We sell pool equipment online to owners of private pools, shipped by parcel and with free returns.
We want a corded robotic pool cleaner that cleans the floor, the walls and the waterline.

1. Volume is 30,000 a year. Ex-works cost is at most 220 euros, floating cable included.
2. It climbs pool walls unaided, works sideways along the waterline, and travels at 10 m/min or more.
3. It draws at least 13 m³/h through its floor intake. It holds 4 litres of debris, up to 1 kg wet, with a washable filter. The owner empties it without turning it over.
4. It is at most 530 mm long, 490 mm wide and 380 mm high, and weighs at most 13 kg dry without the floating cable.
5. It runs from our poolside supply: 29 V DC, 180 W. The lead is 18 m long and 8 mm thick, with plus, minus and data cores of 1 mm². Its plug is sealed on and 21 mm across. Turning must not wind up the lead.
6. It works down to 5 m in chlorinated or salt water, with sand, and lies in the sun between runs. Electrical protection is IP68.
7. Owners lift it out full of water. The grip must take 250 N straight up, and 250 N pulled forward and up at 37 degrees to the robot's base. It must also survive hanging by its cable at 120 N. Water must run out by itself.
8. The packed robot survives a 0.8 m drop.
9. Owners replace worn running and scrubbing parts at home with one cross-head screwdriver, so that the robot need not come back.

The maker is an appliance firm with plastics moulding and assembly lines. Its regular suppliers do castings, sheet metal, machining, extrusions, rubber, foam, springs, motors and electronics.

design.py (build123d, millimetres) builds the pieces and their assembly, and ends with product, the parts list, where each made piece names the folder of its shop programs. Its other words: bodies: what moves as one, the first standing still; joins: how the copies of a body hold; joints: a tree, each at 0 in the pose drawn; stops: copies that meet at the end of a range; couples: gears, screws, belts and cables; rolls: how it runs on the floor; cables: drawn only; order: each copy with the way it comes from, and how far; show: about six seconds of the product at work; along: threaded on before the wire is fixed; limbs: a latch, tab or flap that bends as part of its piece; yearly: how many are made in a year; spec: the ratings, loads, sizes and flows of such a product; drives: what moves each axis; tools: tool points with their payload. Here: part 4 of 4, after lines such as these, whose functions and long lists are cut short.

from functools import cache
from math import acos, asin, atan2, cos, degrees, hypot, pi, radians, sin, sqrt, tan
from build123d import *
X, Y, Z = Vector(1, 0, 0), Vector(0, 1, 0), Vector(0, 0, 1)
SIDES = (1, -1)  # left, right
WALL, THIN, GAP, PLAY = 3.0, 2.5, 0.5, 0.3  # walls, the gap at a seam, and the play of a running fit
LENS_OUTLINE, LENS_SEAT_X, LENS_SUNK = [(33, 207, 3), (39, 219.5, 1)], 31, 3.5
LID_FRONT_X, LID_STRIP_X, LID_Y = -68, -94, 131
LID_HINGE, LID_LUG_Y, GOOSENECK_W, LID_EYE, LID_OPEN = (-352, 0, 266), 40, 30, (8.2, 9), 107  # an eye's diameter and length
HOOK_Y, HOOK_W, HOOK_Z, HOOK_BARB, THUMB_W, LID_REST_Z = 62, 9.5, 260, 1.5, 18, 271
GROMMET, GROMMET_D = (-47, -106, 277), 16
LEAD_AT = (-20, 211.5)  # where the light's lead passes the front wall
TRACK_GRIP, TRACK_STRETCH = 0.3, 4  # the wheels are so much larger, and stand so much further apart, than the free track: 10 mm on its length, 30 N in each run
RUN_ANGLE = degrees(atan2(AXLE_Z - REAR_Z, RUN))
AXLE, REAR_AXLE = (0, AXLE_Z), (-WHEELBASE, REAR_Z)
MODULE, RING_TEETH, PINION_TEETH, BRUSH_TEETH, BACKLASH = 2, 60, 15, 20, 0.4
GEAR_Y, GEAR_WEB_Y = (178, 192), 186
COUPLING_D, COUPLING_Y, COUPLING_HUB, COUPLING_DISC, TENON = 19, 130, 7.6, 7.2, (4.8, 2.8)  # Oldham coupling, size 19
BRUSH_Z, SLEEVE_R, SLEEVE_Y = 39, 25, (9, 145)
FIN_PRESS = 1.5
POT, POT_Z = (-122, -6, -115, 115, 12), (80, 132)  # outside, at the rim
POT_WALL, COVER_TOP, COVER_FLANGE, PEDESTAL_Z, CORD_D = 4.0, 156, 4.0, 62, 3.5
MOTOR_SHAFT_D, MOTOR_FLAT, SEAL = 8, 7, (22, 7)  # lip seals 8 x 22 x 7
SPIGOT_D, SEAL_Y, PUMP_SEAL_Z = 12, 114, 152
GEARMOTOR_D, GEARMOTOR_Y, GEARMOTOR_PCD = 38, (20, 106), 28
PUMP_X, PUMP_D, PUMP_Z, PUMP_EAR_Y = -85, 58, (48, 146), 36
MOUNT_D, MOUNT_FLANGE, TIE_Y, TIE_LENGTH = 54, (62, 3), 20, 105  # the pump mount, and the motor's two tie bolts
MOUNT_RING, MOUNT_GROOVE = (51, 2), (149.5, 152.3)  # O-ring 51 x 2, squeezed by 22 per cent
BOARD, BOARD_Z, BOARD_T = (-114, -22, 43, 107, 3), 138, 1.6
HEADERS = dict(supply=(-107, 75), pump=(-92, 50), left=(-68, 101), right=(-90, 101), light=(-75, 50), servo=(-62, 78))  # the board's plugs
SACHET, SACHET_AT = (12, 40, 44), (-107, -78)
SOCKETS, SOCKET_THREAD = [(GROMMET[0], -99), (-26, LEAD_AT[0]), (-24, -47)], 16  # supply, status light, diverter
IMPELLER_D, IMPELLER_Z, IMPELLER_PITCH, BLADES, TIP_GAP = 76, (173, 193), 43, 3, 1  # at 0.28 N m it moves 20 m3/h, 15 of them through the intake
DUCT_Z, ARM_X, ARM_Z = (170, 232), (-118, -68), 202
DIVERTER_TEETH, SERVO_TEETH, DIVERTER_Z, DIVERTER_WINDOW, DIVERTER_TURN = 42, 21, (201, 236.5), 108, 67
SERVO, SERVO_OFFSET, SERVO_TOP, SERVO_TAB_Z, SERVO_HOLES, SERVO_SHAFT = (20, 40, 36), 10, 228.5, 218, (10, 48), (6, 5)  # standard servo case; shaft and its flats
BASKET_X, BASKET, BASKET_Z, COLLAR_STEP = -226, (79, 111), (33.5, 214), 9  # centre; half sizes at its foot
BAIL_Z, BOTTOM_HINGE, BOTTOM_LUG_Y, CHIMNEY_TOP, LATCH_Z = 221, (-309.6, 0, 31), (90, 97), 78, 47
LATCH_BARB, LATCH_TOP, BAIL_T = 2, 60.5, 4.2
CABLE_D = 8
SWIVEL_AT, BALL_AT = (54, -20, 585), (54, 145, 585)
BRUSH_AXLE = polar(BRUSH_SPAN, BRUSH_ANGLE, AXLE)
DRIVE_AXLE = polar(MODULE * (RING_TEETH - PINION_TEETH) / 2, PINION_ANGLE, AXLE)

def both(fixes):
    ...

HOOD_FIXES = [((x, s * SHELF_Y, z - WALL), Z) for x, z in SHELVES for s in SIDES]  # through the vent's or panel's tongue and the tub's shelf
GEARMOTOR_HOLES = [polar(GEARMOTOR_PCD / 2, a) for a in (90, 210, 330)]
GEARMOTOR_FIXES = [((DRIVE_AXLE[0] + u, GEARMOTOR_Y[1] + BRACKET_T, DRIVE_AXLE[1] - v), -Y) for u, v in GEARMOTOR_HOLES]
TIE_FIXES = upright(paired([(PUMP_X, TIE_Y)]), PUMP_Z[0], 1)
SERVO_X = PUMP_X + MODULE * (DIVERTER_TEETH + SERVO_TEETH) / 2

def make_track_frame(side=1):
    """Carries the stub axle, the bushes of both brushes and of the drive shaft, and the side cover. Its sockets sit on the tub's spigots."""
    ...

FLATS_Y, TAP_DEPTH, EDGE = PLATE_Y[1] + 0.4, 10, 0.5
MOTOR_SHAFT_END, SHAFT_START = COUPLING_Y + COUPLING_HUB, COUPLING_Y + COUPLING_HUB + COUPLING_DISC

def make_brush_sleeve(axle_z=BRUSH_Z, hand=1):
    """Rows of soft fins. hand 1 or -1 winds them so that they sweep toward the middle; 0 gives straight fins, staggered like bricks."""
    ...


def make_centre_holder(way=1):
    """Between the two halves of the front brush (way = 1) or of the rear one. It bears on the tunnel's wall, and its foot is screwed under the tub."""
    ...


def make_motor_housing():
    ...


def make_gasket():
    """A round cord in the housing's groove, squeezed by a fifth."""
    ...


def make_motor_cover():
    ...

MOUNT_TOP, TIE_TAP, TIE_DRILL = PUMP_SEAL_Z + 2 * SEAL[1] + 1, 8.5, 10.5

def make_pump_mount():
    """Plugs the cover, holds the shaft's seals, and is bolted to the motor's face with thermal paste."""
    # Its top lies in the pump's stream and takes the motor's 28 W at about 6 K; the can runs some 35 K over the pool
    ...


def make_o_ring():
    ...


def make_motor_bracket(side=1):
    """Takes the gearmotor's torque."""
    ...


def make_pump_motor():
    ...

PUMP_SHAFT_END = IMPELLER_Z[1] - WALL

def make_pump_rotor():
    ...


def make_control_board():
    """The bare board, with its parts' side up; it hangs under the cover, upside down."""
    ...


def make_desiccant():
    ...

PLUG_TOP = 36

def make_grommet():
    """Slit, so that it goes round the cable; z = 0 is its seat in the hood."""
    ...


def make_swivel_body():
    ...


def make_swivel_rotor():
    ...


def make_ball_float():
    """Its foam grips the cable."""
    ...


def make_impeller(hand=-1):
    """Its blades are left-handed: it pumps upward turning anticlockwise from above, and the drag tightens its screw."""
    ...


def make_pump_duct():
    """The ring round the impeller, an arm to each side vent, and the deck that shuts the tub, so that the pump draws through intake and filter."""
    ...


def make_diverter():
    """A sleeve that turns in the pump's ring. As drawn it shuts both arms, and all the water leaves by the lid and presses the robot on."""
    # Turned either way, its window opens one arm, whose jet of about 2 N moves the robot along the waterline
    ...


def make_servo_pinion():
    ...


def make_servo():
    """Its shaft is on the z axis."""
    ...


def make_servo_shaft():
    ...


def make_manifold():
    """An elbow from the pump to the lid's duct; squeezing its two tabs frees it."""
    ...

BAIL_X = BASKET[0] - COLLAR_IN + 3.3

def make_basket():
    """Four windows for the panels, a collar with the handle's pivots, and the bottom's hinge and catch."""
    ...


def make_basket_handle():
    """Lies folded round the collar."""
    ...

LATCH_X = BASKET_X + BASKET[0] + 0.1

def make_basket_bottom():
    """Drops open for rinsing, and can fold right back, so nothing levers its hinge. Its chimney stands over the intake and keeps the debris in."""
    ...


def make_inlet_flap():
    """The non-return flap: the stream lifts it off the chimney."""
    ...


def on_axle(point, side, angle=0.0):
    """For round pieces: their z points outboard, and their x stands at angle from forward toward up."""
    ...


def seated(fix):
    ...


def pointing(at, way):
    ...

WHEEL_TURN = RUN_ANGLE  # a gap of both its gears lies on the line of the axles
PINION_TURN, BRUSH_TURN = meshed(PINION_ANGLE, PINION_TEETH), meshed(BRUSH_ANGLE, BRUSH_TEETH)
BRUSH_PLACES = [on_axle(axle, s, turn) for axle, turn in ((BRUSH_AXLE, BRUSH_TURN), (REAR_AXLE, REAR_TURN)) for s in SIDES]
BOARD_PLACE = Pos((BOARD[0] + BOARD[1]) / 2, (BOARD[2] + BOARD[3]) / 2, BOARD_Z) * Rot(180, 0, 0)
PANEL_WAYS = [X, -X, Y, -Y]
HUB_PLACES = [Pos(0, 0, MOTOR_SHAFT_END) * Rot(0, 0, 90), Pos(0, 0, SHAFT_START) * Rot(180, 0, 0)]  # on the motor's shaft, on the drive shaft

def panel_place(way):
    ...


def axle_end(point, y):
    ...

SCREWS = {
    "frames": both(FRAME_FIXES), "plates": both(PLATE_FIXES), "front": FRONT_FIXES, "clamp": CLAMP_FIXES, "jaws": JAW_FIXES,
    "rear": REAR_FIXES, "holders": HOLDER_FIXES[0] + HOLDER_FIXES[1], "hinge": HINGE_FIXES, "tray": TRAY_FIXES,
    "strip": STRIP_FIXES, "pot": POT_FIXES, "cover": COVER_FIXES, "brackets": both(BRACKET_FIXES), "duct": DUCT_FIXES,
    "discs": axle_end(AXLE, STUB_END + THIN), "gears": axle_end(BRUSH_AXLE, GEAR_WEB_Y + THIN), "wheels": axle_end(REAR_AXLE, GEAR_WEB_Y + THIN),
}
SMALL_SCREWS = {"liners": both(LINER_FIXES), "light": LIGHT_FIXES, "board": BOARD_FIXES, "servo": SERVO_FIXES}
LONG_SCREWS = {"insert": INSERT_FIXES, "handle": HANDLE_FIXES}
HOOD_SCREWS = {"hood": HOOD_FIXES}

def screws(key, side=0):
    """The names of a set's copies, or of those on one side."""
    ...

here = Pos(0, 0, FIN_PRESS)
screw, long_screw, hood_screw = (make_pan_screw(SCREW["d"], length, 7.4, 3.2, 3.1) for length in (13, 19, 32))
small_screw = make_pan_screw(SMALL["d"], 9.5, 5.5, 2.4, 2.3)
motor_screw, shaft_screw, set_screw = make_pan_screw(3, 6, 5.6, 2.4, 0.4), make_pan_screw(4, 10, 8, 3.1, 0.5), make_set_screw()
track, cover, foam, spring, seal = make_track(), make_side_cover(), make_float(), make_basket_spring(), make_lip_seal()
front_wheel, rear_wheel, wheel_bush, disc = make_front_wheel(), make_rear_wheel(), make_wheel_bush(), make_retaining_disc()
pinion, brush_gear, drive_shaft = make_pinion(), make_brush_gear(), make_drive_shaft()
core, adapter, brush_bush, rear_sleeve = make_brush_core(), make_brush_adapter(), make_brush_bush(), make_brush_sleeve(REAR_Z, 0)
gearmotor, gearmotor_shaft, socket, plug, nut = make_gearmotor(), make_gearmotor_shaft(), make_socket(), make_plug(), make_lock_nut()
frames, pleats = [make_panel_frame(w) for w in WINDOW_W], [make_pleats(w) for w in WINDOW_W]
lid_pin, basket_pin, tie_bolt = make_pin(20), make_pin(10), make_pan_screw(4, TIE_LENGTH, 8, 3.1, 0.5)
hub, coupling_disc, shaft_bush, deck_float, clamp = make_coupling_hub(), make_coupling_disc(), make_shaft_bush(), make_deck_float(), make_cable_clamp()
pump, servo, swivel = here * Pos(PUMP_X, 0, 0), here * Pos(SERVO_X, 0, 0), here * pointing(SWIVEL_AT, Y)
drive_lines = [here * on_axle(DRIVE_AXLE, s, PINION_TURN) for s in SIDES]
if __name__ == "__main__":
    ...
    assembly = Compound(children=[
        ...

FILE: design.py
        here * make_track_frame(1),  # Left track frame-1
        here * make_track_frame(-1),  # Right track frame-1
        *[here * on_axle(AXLE, s, RUN_ANGLE) * Pos(-TRACK_STRETCH / 2, 0, 0) * track for s in SIDES],  # Track
        *[here * on_axle(AXLE, s, RUN_ANGLE) * cover for s in SIDES],  # Side cover
        *[here * on_axle(AXLE, s, WHEEL_TURN) * front_wheel for s in SIDES],  # Front wheel
        *[here * on_axle(AXLE, s, 90) * wheel_bush for s in SIDES],  # Wheel bush
        *[here * on_axle(AXLE, s) * disc for s in SIDES],  # Retaining disc
        *[here * place * rear_wheel for place in BRUSH_PLACES[2:]],  # Rear wheel
        *[line * pinion for line in drive_lines],  # Pinion
        *[line * drive_shaft for line in drive_lines],  # Drive shaft
        *[here * on_axle(DRIVE_AXLE, s, -90) * shaft_bush for s in SIDES],  # Shaft bush
        *[line * place * hub for place in HUB_PLACES for line in drive_lines],  # Coupling hub
        *[line * Pos(0, 0, MOTOR_SHAFT_END) * coupling_disc for line in drive_lines],  # Coupling disc
        *[line * place * pointing((MOTOR_FLAT - MOTOR_SHAFT_D / 2 + 5, 0, -COUPLING_HUB / 2), X) * set_screw for place in HUB_PLACES for line in drive_lines],  # Set screw
        *[here * place * brush_gear for place in BRUSH_PLACES[:2]],  # Brush gear
        *[here * place * core for place in BRUSH_PLACES],  # Brush core
        *[here * place * adapter for place in BRUSH_PLACES],  # Brush adapter
        *[here * on_axle(axle, s, -90) * brush_bush for axle in (BRUSH_AXLE, REAR_AXLE) for s in SIDES],  # Brush bush
        here * BRUSH_PLACES[0] * make_brush_sleeve(BRUSH_Z, 1),  # Left front brush-1
        here * BRUSH_PLACES[1] * make_brush_sleeve(BRUSH_Z, -1),  # Right front brush-1
        *[here * place * rear_sleeve for place in BRUSH_PLACES[2:]],  # Rear brush
        here * make_centre_holder(1),  # Front holder-1
        here * make_centre_holder(-1),  # Rear holder-1
        here * make_motor_housing(),  # Motor housing-1
        here * make_gasket(),  # Gasket-1
        here * make_motor_cover(),  # Motor cover-1
        here * make_motor_bracket(1),  # Left motor bracket-1
        here * make_motor_bracket(-1),  # Right motor bracket-1
        *[here * on_axle(DRIVE_AXLE, s, 90 - 90 * s) * gearmotor for s in SIDES],  # Gearmotor
        *[line * Rot(0, 0, 90) * gearmotor_shaft for line in drive_lines],  # Gearmotor shaft
        pump * make_pump_mount(),  # Pump mount-1
        pump * Pos(0, 0, sum(MOUNT_GROOVE) / 2) * make_o_ring(),  # O-ring-1
        pump * make_pump_motor(),  # Pump motor-1
        pump * make_pump_rotor(),  # Pump rotor-1
        *[here * on_axle(DRIVE_AXLE, s) * Pos(0, 0, SEAL_Y + k * SEAL[1]) * seal for s in SIDES for k in (0, 1)],  # Lip seal
        *[pump * Pos(0, 0, PUMP_SEAL_Z + k * SEAL[1]) * seal for k in (0, 1)],  # Lip seal
        here * BOARD_PLACE * make_control_board(),  # Control board-1
        here * Pos(*SACHET_AT, POT_Z[0] + POT_WALL) * make_desiccant(),  # Desiccant-1
        *[here * Pos(x, y, COVER_TOP) * socket for x, y in SOCKETS],  # Socket
        *[here * Pos(x, y, COVER_TOP) * plug for x, y in SOCKETS],  # Plug
        *[here * Pos(x, y, COVER_TOP - POT_WALL) * nut for x, y in SOCKETS],  # Lock nut
        here * Pos(*GROMMET) * make_grommet(),  # Cable grommet-1
        *[here * Pos(*GROMMET[:2], DUCT_Z[1]) * Rot(0, 0, turn) * clamp for turn in (0, 180)],  # Cable clamp
        swivel * make_swivel_body(),  # Swivel body-1
        swivel * make_swivel_rotor(),  # Swivel rotor-1
        here * pointing(BALL_AT, Y) * make_ball_float(),  # Ball float-1
        pump * make_impeller(),  # Impeller-1
        here * make_pump_duct(),  # Pump duct-1
        here * make_manifold(),  # Manifold-1
        pump * make_diverter(),  # Diverter-1
        servo * make_servo(),  # Servo-1
        servo * make_servo_shaft(),  # Servo shaft-1
        servo * make_servo_pinion(),  # Servo pinion-1
        here * make_basket(),  # Basket-1
        here * make_basket_handle(),  # Basket handle-1
        here * make_basket_bottom(),  # Basket bottom-1
        here * make_inlet_flap(),  # Inlet flap-1
        *[here * panel_place(way) * frames[0] for way in PANEL_WAYS[:2]],  # Long filter frame
        *[here * panel_place(way) * frames[1] for way in PANEL_WAYS[2:]],  # Short filter frame
        *[here * panel_place(way) * pleats[0] for way in PANEL_WAYS[:2]],  # Long pleats
        *[here * panel_place(way) * pleats[1] for way in PANEL_WAYS[2:]],  # Short pleats
        *[here * pointing((BASKET_X + s * (BAIL_X - 6), 0, BAIL_Z), X * s) * basket_pin for s in SIDES],  # Basket pin
        *[here * pointing(Vector(BOTTOM_HINGE) + Y * (s * (BOTTOM_LUG_Y[1] - 6)), Y * s) * basket_pin for s in SIDES],  # Basket pin
        *[here * seated(fix) * screw for fixes in SCREWS.values() for fix in fixes],  # Screw
        *[here * seated(fix) * small_screw for fixes in SMALL_SCREWS.values() for fix in fixes],  # Small screw
        *[here * seated(fix) * long_screw for fixes in LONG_SCREWS.values() for fix in fixes],  # Long screw
        *[here * seated(fix) * hood_screw for fix in HOOD_FIXES],  # Hood screw
        *[here * seated(fix) * motor_screw for fix in (*both(GEARMOTOR_FIXES), ((SERVO_X, 0, DIVERTER_Z[1] + 2), -Z))],  # Motor screw
        *[here * seated(fix) * tie_bolt for fix in TIE_FIXES],  # Tie bolt
        *[here * seated(fix) * shaft_screw for fix in (*axle_end(DRIVE_AXLE, GEAR_WEB_Y + THIN), ((PUMP_X, 0, IMPELLER_Z[1]), -Z))],  # Shaft screw
    ])


# ---------------------------------------------------------------- The product
TURQUOISE, GREY, DARK, PALE, BLACK, WHITE = (f"#{c} plastic" for c in ("12a9d4", "a3a2a8", "45454d", "c9c8c8", "1d1e21", "ecebe6"))
STAINLESS = {"material": "stainless steel 316", "finish": "stainless steel"}
GEARMOTOR = "DC gear motor 38 mm, 24 V 15 W, 50:1, 104 rpm, with Hall encoder"
PUMP_MOTOR = "DC pump motor 58 mm, 24 V 110 W, 2800 rpm, with thermal cut-out"
SERVO_UNIT = "underwater servo, standard case, 270 degrees, 5 V, 0.6 N m at stall, IP68, with lead"
SWIVEL = "in-line cable swivel with 3 slip rings, IP68, 30 V 10 A"
MADE = {
    ("PP-GF30", "#2f3036 plastic"): ["Chassis"],
    ("ASA", TURQUOISE): ["Left frame", "Right frame", "Left liner", "Right liner", "Left vent", "Right vent", "Side cover", "Lid strip"],
    ("ASA", GREY): ["Front panel", "Left panel", "Right panel", "Rear panel", "Hood", "Lid"],
    ("ASA", DARK): ["Handle", "Handle back", "Ribbed insert"],
    ("PC", "#26324a plastic"): ["Light lens"],
    ("PP", TURQUOISE): ["Lid duct"],
    ("PP", BLACK): ["Manifold", "Brush core"],
    ("PP", WHITE): ["Basket", "Basket bottom"],
    ("PP-GF30", WHITE): ["Basket handle"],
    ("ABS", BLACK): ["Long filter frame", "Short filter frame"],
    ("PP-GF30", BLACK): ["Left track frame", "Right track frame", "Brush adapter", "Motor housing", "Motor cover", "Impeller", "Pump duct", "Cable clamp"],
    ("acetal (POM)", "#2f3036 plastic"): ["Front wheel", "Rear wheel", "Front holder", "Rear holder", "Hinge bracket", "Diverter"],
    ("acetal (POM)", WHITE): ["Wheel bush", "Brush bush", "Shaft bush", "Pinion", "Brush gear", "Servo pinion", "Retaining disc"],  # water lubricates them
    ("TPU", PALE): ["Track"],
    ("TPE", PALE): ["Left front brush", "Right front brush", "Rear brush"],
    ("TPE", BLACK): ["Intake skirt"],
    ("rubber EPDM", "black rubber"): ["Drain flap", "Inlet flap", "Gasket"],
    ("foam", WHITE): ["Float", "Nose float"],
    ("foam", BLACK): ["Brow float", "Deck float"],
    ("stainless steel 316", "stainless steel"): ["Drive shaft"],
    ("aluminium 6061-T6", "anodised aluminium"): ["Pump mount"],
    ("stainless steel 304", "stainless steel"): ["Basket spring"],
    ("galvanised steel DX51D", "zinc steel"): ["Left motor bracket", "Right motor bracket"],
    ("FR4", "green"): ["Control board"],
}


def thread(male, d, pitch, start, end):
    return {"male": male, "d": d, "pitch": pitch, "from": start, "to": end}


def gland_thread(male, z0, z1):
    return thread(male, SOCKET_THREAD, 1.5, (0, 0, z0), (0, 0, z1))


pieces = {name: {"folder": name.lower().replace(" ", "_"), "material": material, "finish": finish} for (material, finish), names in MADE.items() for name in names}
pieces["Drive shaft"]["threads"] = [thread(False, 4, 0.7, (0, 0, GEAR_WEB_Y), (0, 0, GEAR_WEB_Y - TAP_DEPTH))]
pieces["Pump mount"]["threads"] = [thread(False, 4, 0.7, (0, s * TIE_Y, PUMP_Z[1]), (0, s * TIE_Y, PUMP_Z[1] + TIE_TAP)) for s in SIDES]
pieces |= {
    "Gearmotor": {"bought": GEARMOTOR, "material": "steel", "finish": "zinc steel", "grams": 530, "threads": [thread(False, 3, 0.5, (u, v, GEARMOTOR_Y[1]), (u, v, GEARMOTOR_Y[1] - 7)) for u, v in GEARMOTOR_HOLES]},
    "Gearmotor shaft": {"bought": GEARMOTOR, **STAINLESS, "grams": 19},
    "Pump motor": {"bought": PUMP_MOTOR, "material": "steel", "finish": "blackened steel", "grams": 990},
    "Pump rotor": {"bought": PUMP_MOTOR, **STAINLESS, "grams": 390, "threads": [thread(False, 4, 0.7, (0, 0, PUMP_SHAFT_END), (0, 0, PUMP_SHAFT_END - 9))]},
    "Servo": {"bought": SERVO_UNIT, "material": "PA6-GF30", "finish": BLACK, "grams": 58},
    "Servo shaft": {"bought": SERVO_UNIT, **STAINLESS, "grams": 3, "threads": [thread(False, 3, 0.5, (0, 0, DIVERTER_Z[1]), (0, 0, DIVERTER_Z[1] - 6))]},
    "Coupling hub": {"bought": "Oldham coupling hub, size 19, bore 8, 2.2 N m", **STAINLESS, "grams": 14, "threads": [thread(False, 4, 0.7, (COUPLING_D / 2, 0, -COUPLING_HUB / 2), (MOTOR_SHAFT_D / 2, 0, -COUPLING_HUB / 2))]},
    "Coupling disc": {"bought": "Oldham torque disc, size 19, 2.2 N m", "material": "acetal (POM)", "finish": BLACK, "grams": 2},
    "O-ring": {"bought": "ORING 51x2", "material": "rubber EPDM", "finish": "black rubber"},
    "Tie bolt": {"bought": "motor tie bolt M4 x 105, pan head", **STAINLESS, "grams": 10, "threads": [thread(True, 4, 0.7, (0, 0, 15 - TIE_LENGTH), (0, 0, -TIE_LENGTH))]},
    "Lip seal": {"bought": "radial shaft seal 8 x 22 x 7, FKM, stainless spring", "material": "rubber FKM", "finish": "black rubber", "grams": 4},
    "Light module": {"bought": "potted LED strip module 12 to 30 V 0.5 W, IP68, with lead", "material": "PC", "finish": WHITE, "grams": 12},
    "Socket": {"bought": "keyed panel socket M16 with seal, 3 poles, IP68, 30 V 10 A", "material": "PA6", "finish": BLACK, "grams": 12, "threads": [gland_thread(True, 0, -11), gland_thread(True, 3, 13)]},
    "Plug": {"bought": "keyed cable plug M16 with locking ring, 3 poles, IP68, 30 V 10 A", "material": "PA6", "finish": BLACK, "grams": 16, "threads": [gland_thread(False, 4, 13)]},
    "Lock nut": {"bought": "gland lock nut M16 x 1.5", "material": "PA6", "finish": BLACK, "grams": 1, "threads": [gland_thread(False, 0, -5)]},
    "Cable grommet": {"bought": "slit grommet with flared mouth, for 8 mm cable, hole 16, wall 3", "material": "rubber EPDM", "finish": "black rubber", "grams": 6},
    "Swivel body": {"bought": SWIVEL, "material": "acetal (POM)", "finish": WHITE, "grams": 55},
    "Swivel rotor": {"bought": SWIVEL, "material": "acetal (POM)", "finish": WHITE, "grams": 20},
    "Ball float": {"bought": "cable ball float 38 mm", "material": "foam", "finish": "#2f6fd0 plastic", "grams": 6},
    "Desiccant": {"bought": "silica gel sachet 15 g", "material": "card", "finish": "#c9a66b paint", "grams": 15},
    "Long pleats": {"bought": "pleated polyester filter medium 184 x 132", "material": "fabric", "finish": WHITE, "grams": 16},
    "Short pleats": {"bought": "pleated polyester filter medium 110 x 132", "material": "fabric", "finish": WHITE, "grams": 11},
    "Screw": {"bought": "TAPPING 3.9x13", **STAINLESS},
    "Long screw": {"bought": "TAPPING 3.9x19", **STAINLESS},
    "Hood screw": {"bought": "TAPPING 3.9x32", **STAINLESS},
    "Small screw": {"bought": "TAPPING 2.9x9.5", **STAINLESS},
    # The metric screws come with a locking patch
    "Motor screw": {"bought": "ISO7045 M3x6", **STAINLESS},
    "Shaft screw": {"bought": "ISO7045 M4x10", **STAINLESS},
    "Set screw": {"bought": "ISO4026 M4x5", **STAINLESS},
    "Lid pin": {"bought": "half-knurled hinge pin for plastics 4 x 20", **STAINLESS, "grams": 2},
    "Basket pin": {"bought": "half-knurled hinge pin for plastics 4 x 10", **STAINLESS, "grams": 1},
}


def copies(piece, *numbers):
    return [f"{piece}-{n}" for n in numbers]


def put(names, way=None, travel=0):
    names = [names] if isinstance(names, str) else names
    return {"put": names, "from": tuple(way), "travel": travel} if way else {"put": names}


def group(name, *steps):
    return {"group": name, "steps": list(steps)}


def driven_in(key, side=0):
    """A step for each way from which the screws of a set come."""
    fixes = [f for f in (SCREWS | SMALL_SCREWS | LONG_SCREWS | HOOD_SCREWS)[key] if f[0][1] * side >= 0]
    ways = [tuple(round(-v) + 0 for v in way) for _, way in fixes]
    return [put([name for name, w in zip(screws(key, side), ways) if w == way], way, 33 if key in HOOD_SCREWS else 20 if key in LONG_SCREWS else 14) for way in dict.fromkeys(ways)]


def placed(at):
    """A point of the robot, as the assembly stands."""
    return tuple(Vector(at) + Z * FIN_PRESS)


def hinge(name, at, axis, on="chassis", **more):
    return {"name": name, "type": "hinge", "on": on, "moves": name, "at": placed(at), "axis": tuple(axis), **more}


HANDS = [(1, 1, "left", "Left"), (2, -1, "right", "Right")]
FILTERS = [(f"{size} filter frame-{n}", f"{size} pleats-{n}") for size in ("Long", "Short") for n in (1, 2)]
bodies = {"chassis": []}
joints, couples, drives = [], [], []
joins = [
    *[[name, "Chassis-1", "snap"] for name in ("Intake skirt-1", "Drain flap-1")],
    *[[name, "Chassis-1", "press"] for name in copies("Basket spring", 1, 2)],
    *[[name, "Motor housing-1", "press"] for name in copies("Lip seal", 1, 2, 3, 4)],
    *[[name, "Pump mount-1", "press"] for name in copies("Lip seal", 5, 6)],
    *[[name, "Hinge bracket-1", "press"] for name in copies("Lid pin", 1, 2)],
    *[[name, "Basket-1", "press"] for name in copies("Basket pin", 1, 2, 3, 4)],
    *[[frame, "Basket-1", "snap"] for frame, _ in FILTERS],
    *[[medium, frame, "glue"] for frame, medium in FILTERS],
    ["Manifold-1", "Pump duct-1", "snap"], ["Inlet flap-1", "Basket bottom-1", "snap"], ["Desiccant-1", "Motor housing-1", "rests"],
    ["Nose float-1", "Front panel-1", "press"], *[[name, "Pump duct-1", "press"] for name in ("Brow float-1", *copies("Deck float", 1, 2))], ["Cable grommet-1", "Hood-1", "snap"],
]
for n, s, side, Side in HANDS:
    front, rear = [f"{Side} front brush-1", f"Brush core-{n}", f"Brush adapter-{n}"], [f"Rear brush-{n}", f"Brush core-{n + 2}", f"Brush adapter-{n + 2}"]
    bodies |= {
        f"{side} wheel": [f"Front wheel-{n}"],
        f"{side} pinion": [*[f"{piece}-{n}" for piece in ("Gearmotor shaft", "Coupling disc", "Drive shaft", "Pinion", "Shaft screw")], *copies("Coupling hub", n, n + 2), *copies("Set screw", n, n + 2)],
        f"{side} front brush": [*front, f"Brush gear-{n}", *screws("gears", s)],
        f"{side} rear wheel": [*rear, f"Rear wheel-{n}", *screws("wheels", s)],
    }
    for name, (x, z) in (("wheel", AXLE), ("pinion", DRIVE_AXLE), ("front brush", BRUSH_AXLE), ("rear wheel", REAR_AXLE)):
        joints.append(hinge(f"{side} {name}", (x, s * GEAR_WEB_Y, z), Y))
    couples += [
        {"follows": f"{side} pinion", "drive": f"{side} wheel", "ratio": RING_TEETH / PINION_TEETH, "between": [f"Pinion-{n}", f"Front wheel-{n}"]},
        {"follows": f"{side} front brush", "drive": f"{side} wheel", "ratio": RING_TEETH / BRUSH_TEETH, "between": [f"Brush gear-{n}", f"Front wheel-{n}"]},
        {"follows": f"{side} rear wheel", "drive": f"{side} wheel", "between": [f"Rear wheel-{n}", f"Front wheel-{n}"], "belt": f"Track-{n}"},
    ]
    drives.append({"joint": f"{side} wheel", "by": [f"Gearmotor-{n}", f"Gearmotor shaft-{n}"], "rated": 3.2, "peak": 7.5, "speed": 156, "brake": False})
    joins += [[sleeve, core_, "press"] for sleeve, core_, _ in (front, rear)] + [[f"Side cover-{n}", f"{Side} track frame-1", "snap"], [f"Float-{n}", f"{Side} panel-1", "press"]]
bodies |= {
    "impeller": ["Pump rotor-1", "Impeller-1", "Shaft screw-3"],
    "diverter": ["Diverter-1"],
    "servo pinion": ["Servo shaft-1", "Servo pinion-1", "Motor screw-7"],
    "lid": ["Lid-1", "Lid strip-1", "Lid duct-1", *screws("tray"), *screws("strip")],
    "basket": ["Basket-1", *copies("Basket pin", 1, 2, 3, 4), *[name for pair in FILTERS for name in pair]],
    "basket handle": ["Basket handle-1"],
    "basket bottom": ["Basket bottom-1", "Inlet flap-1"],
    "swivel": ["Swivel rotor-1"],
}
HOOK_BEND, LATCH_BEND, BASKET_OUT = 4, 8, 700
LID_UP = {"lid hooks": HOOK_BEND, "lid": LID_OPEN}
joints += [
    hinge("impeller", (PUMP_X, 0, IMPELLER_Z[0]), Z),
    hinge("diverter", (PUMP_X, 0, DUCT_Z[1]), Z, range=[-DIVERTER_TURN, DIVERTER_TURN]),
    hinge("servo pinion", (SERVO_X, 0, DUCT_Z[1]), Z),
    hinge("lid", LID_HINGE, -Y, range=[0, LID_OPEN], after={"lid hooks": HOOK_BEND}, holds_by=["Lid strip-1", "Hood-1"]),  # open, it rests past centre
    # In use the basket is held between its two springs and the shut lid; it lifts off them
    {"name": "basket", "type": "slide", "on": "chassis", "moves": "basket", "at": placed((BASKET_X, 0, BASKET_Z[0])), "axis": (0, 0, 1), "range": [0, BASKET_OUT], "after": LID_UP, "comes_out": True, "holds_by": "hand"},
    hinge("basket handle", (BASKET_X, 0, BAIL_Z), X, "basket", range=[0, 180], after=LID_UP),
    hinge("basket bottom", BOTTOM_HINGE, Y, "basket", range=[0, 271], after=LID_UP | {"basket": BASKET_OUT, "bottom latch": LATCH_BEND}, holds_by=["Basket bottom-1", "Basket-1"]),
    hinge("swivel", SWIVEL_AT, Y, slack=True),
]
couples.append({"follows": "servo pinion", "drive": "diverter", "ratio": -DIVERTER_TEETH / SERVO_TEETH, "between": ["Servo pinion-1", "Diverter-1"]})
drives += [
    {"joint": "impeller", "by": ["Pump motor-1", "Pump rotor-1"], "rated": 0.28, "peak": 0.4, "speed": 16800, "brake": False},
    {"joint": "diverter", "by": ["Servo-1", "Servo shaft-1"], "rated": 0.35, "peak": 1.1, "speed": 150, "brake": False},
]


def hub_on_shaft(k, side):
    """A hub of the coupling and its set screw: on a motor's shaft (k = 1, 2), or on a drive shaft from its inner end (3, 4)."""
    turn = radians(PINION_TURN - 90 * side * (k < 3))
    return [put(f"Coupling hub-{k}", Y * (side if k < 3 else -side), 12), put(f"Set screw-{k}", (cos(turn), 0, sin(turn)), 10)]


# Screws inside the tub go in while it is empty and open; all later ones are driven from outside, from above or from below
order = [
    group("pump mount", put("Pump mount-1"), put("Lip seal-5", Z, 20), put("Lip seal-6", Z, 15), put("O-ring-1", -Z, 10)),
    group("motor cover", put("Motor cover-1"), put("@pump mount", Z, 15), put(copies("Socket", 1, 2, 3), Z, 15), put(copies("Lock nut", 1, 2, 3), -Z, 25),
          put(["Pump motor-1", "Pump rotor-1"], -Z, 70), put(copies("Tie bolt", 1, 2), -Z, 110), put("Control board-1", -Z, 20), *driven_in("board")),
    *[group(f"{side} drive", put([f"Gearmotor-{n}", f"Gearmotor shaft-{n}"]), put(f"{Side} motor bracket-1", Y * s, 60), put(copies("Motor screw", 3 * n - 2, 3 * n - 1, 3 * n), Y * s, 8)) for n, s, side, Side in HANDS],
    group("motor unit", put("Motor housing-1"),
          *[step for n, s, side, _ in HANDS for step in (put(f"Lip seal-{2 * n - 1}", Y * s, 20), put(f"Lip seal-{2 * n}", Y * s, 15), {"put": [f"@{side} drive"], "path": [(0, -36 * s, 0), (0, 0, 60)]})],
          *driven_in("brackets"), put("Desiccant-1", Z, 60), put("Gasket-1", Z, 10), put("@motor cover", Z, 100), *driven_in("cover"), put("Impeller-1", Z, 22), put("Shaft screw-3", Z, 12),
          *[step for n, s, _, _ in HANDS for step in hub_on_shaft(n, s)]),
    group("front", put("Front panel-1"), put("Light lens-1", -X, 40), put("Light module-1", -X, 30), *driven_in("light"), put("Nose float-1", -X, 45)),
    group("deck", put("Pump duct-1"), put(["Servo-1", "Servo shaft-1"], -Z, 25), *driven_in("servo"), put("Servo pinion-1", Z, 10), put("Motor screw-7", Z, 8)),
    *[step for n, s, side, Side in HANDS for step in (
        group(f"{side} frame", put(f"{Side} frame-1"), put(f"{Side} liner-1", -Y * s, 30), *driven_in("liners", s)),
        group(f"{side} panel", put(f"{Side} panel-1"), put(f"Float-{n}", -Y * s, 40)),
        group(f"{side} front brush", put(f"Brush core-{n}"), put(f"{Side} front brush-1", -Y * s, 150), put(f"Brush adapter-{n}", Y * s, 20)),
        group(f"{side} rear brush", put(f"Brush core-{n + 2}"), put(f"Rear brush-{n}", -Y * s, 150), put(f"Brush adapter-{n + 2}", Y * s, 20)),
        group(f"{side} drive shaft", put(f"Drive shaft-{n}"), *hub_on_shaft(n + 2, s), put(f"Coupling disc-{n}", -Y * s, 8)),
        group(f"{side} track frame", put(f"{Side} track frame-1"), put([*copies("Brush bush", n, n + 2), f"Shaft bush-{n}"], -Y * s, 30), put(f"Wheel bush-{n}", Y * s, 36),
              put(f"@{side} drive shaft", -Y * s, 45), put(f"Pinion-{n}", Y * s, 20), put(f"Shaft screw-{n}", Y * s, 15)),
        group(f"{side} track", put(f"Track-{n}"), put([f"Front wheel-{n}", f"Rear wheel-{n}"], Y * s, 45)),
    )],
    *[group(f"filter {k}", put(frame), put(medium, -way, 15)) for k, ((frame, medium), way) in enumerate(zip(FILTERS, PANEL_WAYS), 1)],
    group("bottom", put("Basket bottom-1"), put("Inlet flap-1", Z, 10)),
    group("basket", put("Basket-1"), *[{"put": [f"@filter {k}"], "path": [tuple(way * -6), (0, 0, -180)]} for k, way in enumerate(PANEL_WAYS, 1)],
          put("Basket handle-1", Z, 20), put("Basket pin-1", X, 12), put("Basket pin-2", -X, 12), put("@bottom", -Z, 55), put("Basket pin-3", Y, 12), put("Basket pin-4", -Y, 12)),
    group("lid", put("Lid duct-1"), put("Hinge bracket-1", -X, 20), put("Lid pin-1", Y, 22), put("Lid pin-2", -Y, 22), put("Lid-1", Z, 50), *driven_in("tray"), put("Lid strip-1", X, 25), *driven_in("strip")),
    put("Chassis-1"), put("Intake skirt-1", -Z, 10), put("Drain flap-1", -X, 10), put(copies("Basket spring", 1, 2), Z, 240),
    put("Front holder-1", (1, 0, -0.3), 70), put("Rear holder-1", (-1, 0, -0.3), 70), *driven_in("holders"),
    put("@front", X, 30), *driven_in("front"), put("Ribbed insert-1", X, 45), *driven_in("insert"), put("Rear panel-1", -X, 20), *driven_in("rear"),
    put("@motor unit", Z, 230), *driven_in("pot"), put(copies("Plug", 2, 3), Z, 100), put("@deck", Z, 90), *driven_in("duct"),
    put("Diverter-1", Z, 40), put("Manifold-1", Z, 30),
    put("Plug-1", Z, 100), put("Cable clamp-1", Z, 25), put("Cable clamp-2", Z, 25), *driven_in("jaws"), *driven_in("clamp"),
    put(["Brow float-1", *copies("Deck float", 1, 2)], Z, 50), put("Hood-1", Z, 80), put("Cable grommet-1", Z, 25),
    *[step for n, s, side, Side in HANDS for step in (
        put(f"@{side} frame", Y * s, 120), *driven_in("frames", s), put(f"{Side} vent-1", Y * s, 45), put(f"@{side} panel", Y * s, 50), *driven_in("hood", s),
    )],
    put("Handle-1", X, 80), put("Handle back-1", -X, 30), *driven_in("handle"),
    *[step for n, s, side, _ in HANDS for step in (
        put([f"@{side} front brush"], Y * s, 170), put([f"@{side} rear brush"], Y * s, 170), put(f"@{side} track frame", Y * s, 45), *driven_in("plates", s),
        put(f"Brush gear-{n}", Y * s, 36), *driven_in("gears", s), put(f"@{side} track", Y * s, 45), put(f"Retaining disc-{n}", Y * s, 10), *driven_in("discs", s), *driven_in("wheels", s),
        put(f"Side cover-{n}", Y * s, 55),
    )],
    put("@basket", Z, 320), put("@lid", Z, 110), *driven_in("hinge"),
    put(["Swivel body-1", "Swivel rotor-1"], Z, 30), put("Ball float-1", Z, 30),
]


def cable(d, finish, *points, on="chassis"):
    return {"d": d, "finish": finish, "through": [[on, placed(at), tuple(way)] for at, way in points]}


def to_header(name):
    """The last two points of a lead that rises into its plug on the board."""
    return [((*HEADERS[name], BOARD_Z - drop), Z) for drop in (16, BOARD_T + 0.5)]


def under_socket(n):
    return (*SOCKETS[n], COVER_TOP - 11), -Z


# Rails. The 29 V, 6.2 A supply stands by the pool and is left out; its button is the stop and cuts all four drives.
#   +29V: floating cable, swivel, plug, socket, J1, 10 A slow fuse and surge diode. At rated load the robot takes 144 W, 5.8 A;
#     18 m of 1 mm2 cores and the slip rings drop 3.9 V and leave 25 V, which the drivers pulse down to the motors' 24 V
#   +5V: step-down converter on the board, 1.2 A, for the servo, the pump's gate driver and the 3.3 V regulator
#   +3V3: 0.05 A, for controller, gyroscope and the motors' Hall encoders
#   Commands: the cable's third core, J1 pin 3
#   Left and right gear motor with encoder: a DRV8871 each, limited to 1.4 A; six-core leads to J3 and J4. The pump is eased while one is at its limit
#   Pump motor: MOSFET with freewheel diode and shunt, held to 4.6 A but for its start, at low duty; the shunt, read through an amplifier of gain 20, also tells a full filter; two-core lead to J2
#   Diverter's servo: 5 V, ground and a pulse from the controller on J6, through the third socket
#   Status light: transistor on J5, through the second socket
# The supply cable comes with its plug sealed on: the plug passes the deck's hatch, and the cable the hood's slot.
# The gear motors' leads lie in loops, so that they are plugged in with the cover lying beside the housing.
BLUE, LEAD = "#1565c8 rubber", "black rubber"
MOTOR_SIDE = DRIVE_AXLE[0] - GEARMOTOR_D / 2 + 1
cables = [
    cable(CABLE_D, BLUE, ((*SOCKETS[0], COVER_TOP + PLUG_TOP), Z), ((*GROMMET[:2], DUCT_Z[1] - 1), Z), (Vector(GROMMET) - Z * 14, Z), (Vector(GROMMET) + Z * 14, Z), ((-12, GROMMET[1], 366), (0.55, 0, 0.83)),
          ((42, GROMMET[1], 480), (0.25, 0, 0.97)), (SWIVEL_AT, Y), (Vector(SWIVEL_AT) + Y * 39, Y)),
    cable(CABLE_D, BLUE, (Vector(SWIVEL_AT) + Y * 81, Y), (BALL_AT, Y), (Vector(BALL_AT) + Y * 70, Y)),
    cable(4.5, LEAD, under_socket(0), ((-45, -75, 131), Y), ((-48, 0, 133), Y), ((-60, 46, 120), (-0.6, 0.6, -0.5)), ((-90, 72, 103), (-0.95, 0.3, 0)), *to_header("supply")),
    cable(4.5, LEAD, ((PUMP_X - 5, PUMP_D / 2 - 0.5, 100), Y), *to_header("pump")),
    cable(4, LEAD, ((MOTOR_SIDE, 40, DRIVE_AXLE[1]), -X), ((-66, 48, 93), (-0.8, 0.5, -0.2)), ((-95, 46, 90), -X), ((-111, 62, 90), Y), ((-95, 80, 90), X), ((-74, 66, 95), (0.3, -0.9, 0.2)),
          ((-62, 52, 103), X), ((-56, 68, 108), Y), ((-66, 87, 106), (-0.2, 0.98, 0)), *to_header("left")),
    cable(4, LEAD, ((MOTOR_SIDE, -56, DRIVE_AXLE[1]), -X), ((-64, -72, 104), -Y), ((-78, -88, 104), -X), ((-92, -72, 104), Y), ((-66, -42, 114), (0.6, 0.7, 0.3)), ((-51, -4, 127), Y),
          ((-66, 42, 112), (-0.55, 0.75, -0.35)), ((-88, 82, 103), (-0.15, 0.99, 0)), *to_header("right")),
    cable(3, LEAD, under_socket(1), ((-30, -8, 133), (-0.4, 0.9, -0.1)), ((-44, 8, 124), (-0.6, 0.6, -0.5)), ((-62, 36, 107), (-0.6, 0.8, 0)), *to_header("light")),
    cable(3, LEAD, under_socket(2), ((-30, -34, 133), (-0.5, 0.85, 0)), ((-41, 4, 138), Y), ((-52, 38, 126), (-0.4, 0.8, -0.4)), ((-60, 66, 113), Y), *to_header("servo")),
    cable(4, LEAD, ((*SOCKETS[1], COVER_TOP + PLUG_TOP), Z), ((-7, *LEAD_AT), X), ((LENS_SEAT_X - 10, *LEAD_AT), X)),
    cable(4, LEAD, ((*SOCKETS[2], COVER_TOP + PLUG_TOP), Z), ((-18, -60, 210), -Y), ((-12, -76, 192), -Z), ((-6, -58, 174), Y), ((-2, -10, 184), Y), ((-4, 8, 198), (-0.6, 0.6, 0.5)), ((SERVO_X + SERVO[0] / 2, 12, 200), -X)),
]

product = {
    "name": "Robotic pool cleaner",
    "yearly": 30000,
    "pieces": pieces,
    "bodies": bodies,
    "joins": joins,
    "joints": joints,
    "stops": [{"joint": "lid", "at": LID_OPEN, "between": ["Lid duct-1", "Hinge bracket-1"]}],
    "couples": couples,
    "drives": drives,
    "tools": [{"on": "Basket bottom-1", "at": placed((BASKET_X, 0, CHIMNEY_TOP)), "payload_kg": 1}],
    "limbs": [
        {"name": "lid hooks", "of": "Lid strip-1", "box": [(LID_FRONT_X - 4, -HOOK_Y - 9, HOOK_Z - 6), (LID_FRONT_X + 3, HOOK_Y + 9, HOOK_Z + 27)], "at": (LID_FRONT_X - 1.2, 0, HOOK_Z + 27), "axis": (0, 1, 0), "range": [0, HOOK_BEND]},
        {"name": "bottom latch", "of": "Basket bottom-1", "box": [(LATCH_X - 0.5, -14, BASKET_Z[0] + 0.5), (LATCH_X + 3, 14, LATCH_TOP + 1)], "at": (LATCH_X + 1, 0, BASKET_Z[0] + 0.5), "axis": (0, 1, 0), "range": [0, LATCH_BEND]},
    ],
    "rolls": {"along": (1, 0, 0), "wheels": [[f"{side} rear wheel", f"Rear brush-{n}"] for n, _, side, _ in HANDS], "driven_by": "left rear wheel"},
    "cables": cables,
    "order": order,
    "show": [
        {"move": {"left wheel": 240, "right wheel": 240, "impeller": 2160}, "seconds": 2, "steady": True},
        {"move": {"left wheel": 120, "right wheel": 120, "impeller": 3060, "diverter": DIVERTER_TURN}, "seconds": 0.85, "steady": True},
        {"move": {"left wheel": 0, "right wheel": 0, "impeller": 3960, "diverter": -DIVERTER_TURN}, "seconds": 0.9, "steady": True},
        {"move": {"lid hooks": HOOK_BEND, "diverter": 0}, "seconds": 0.45},
        {"move": {"lid": LID_OPEN}, "seconds": 0.8},
        {"move": {"basket handle": 90}, "seconds": 0.4},
        {"move": {"basket": 260}, "seconds": 1},
    ],
    "spec": {
        "size": [475, 440, None], "grams": 11500, "volts": 29, "watts": 180, "ip": 68,
        "loads": [
            {"on": "Handle-1", "newtons": 250, "way": (0, 0, 1)},  # lifted from the pool, still full of water
            {"on": "Handle-1", "newtons": 250, "way": (0.8, 0, 0.6)},  # the same at the wall, nose up
            {"on": "Cable clamp-1", "newtons": 120, "way": (0, 0, 1)},  # hung by its cable
        ],
    },
}
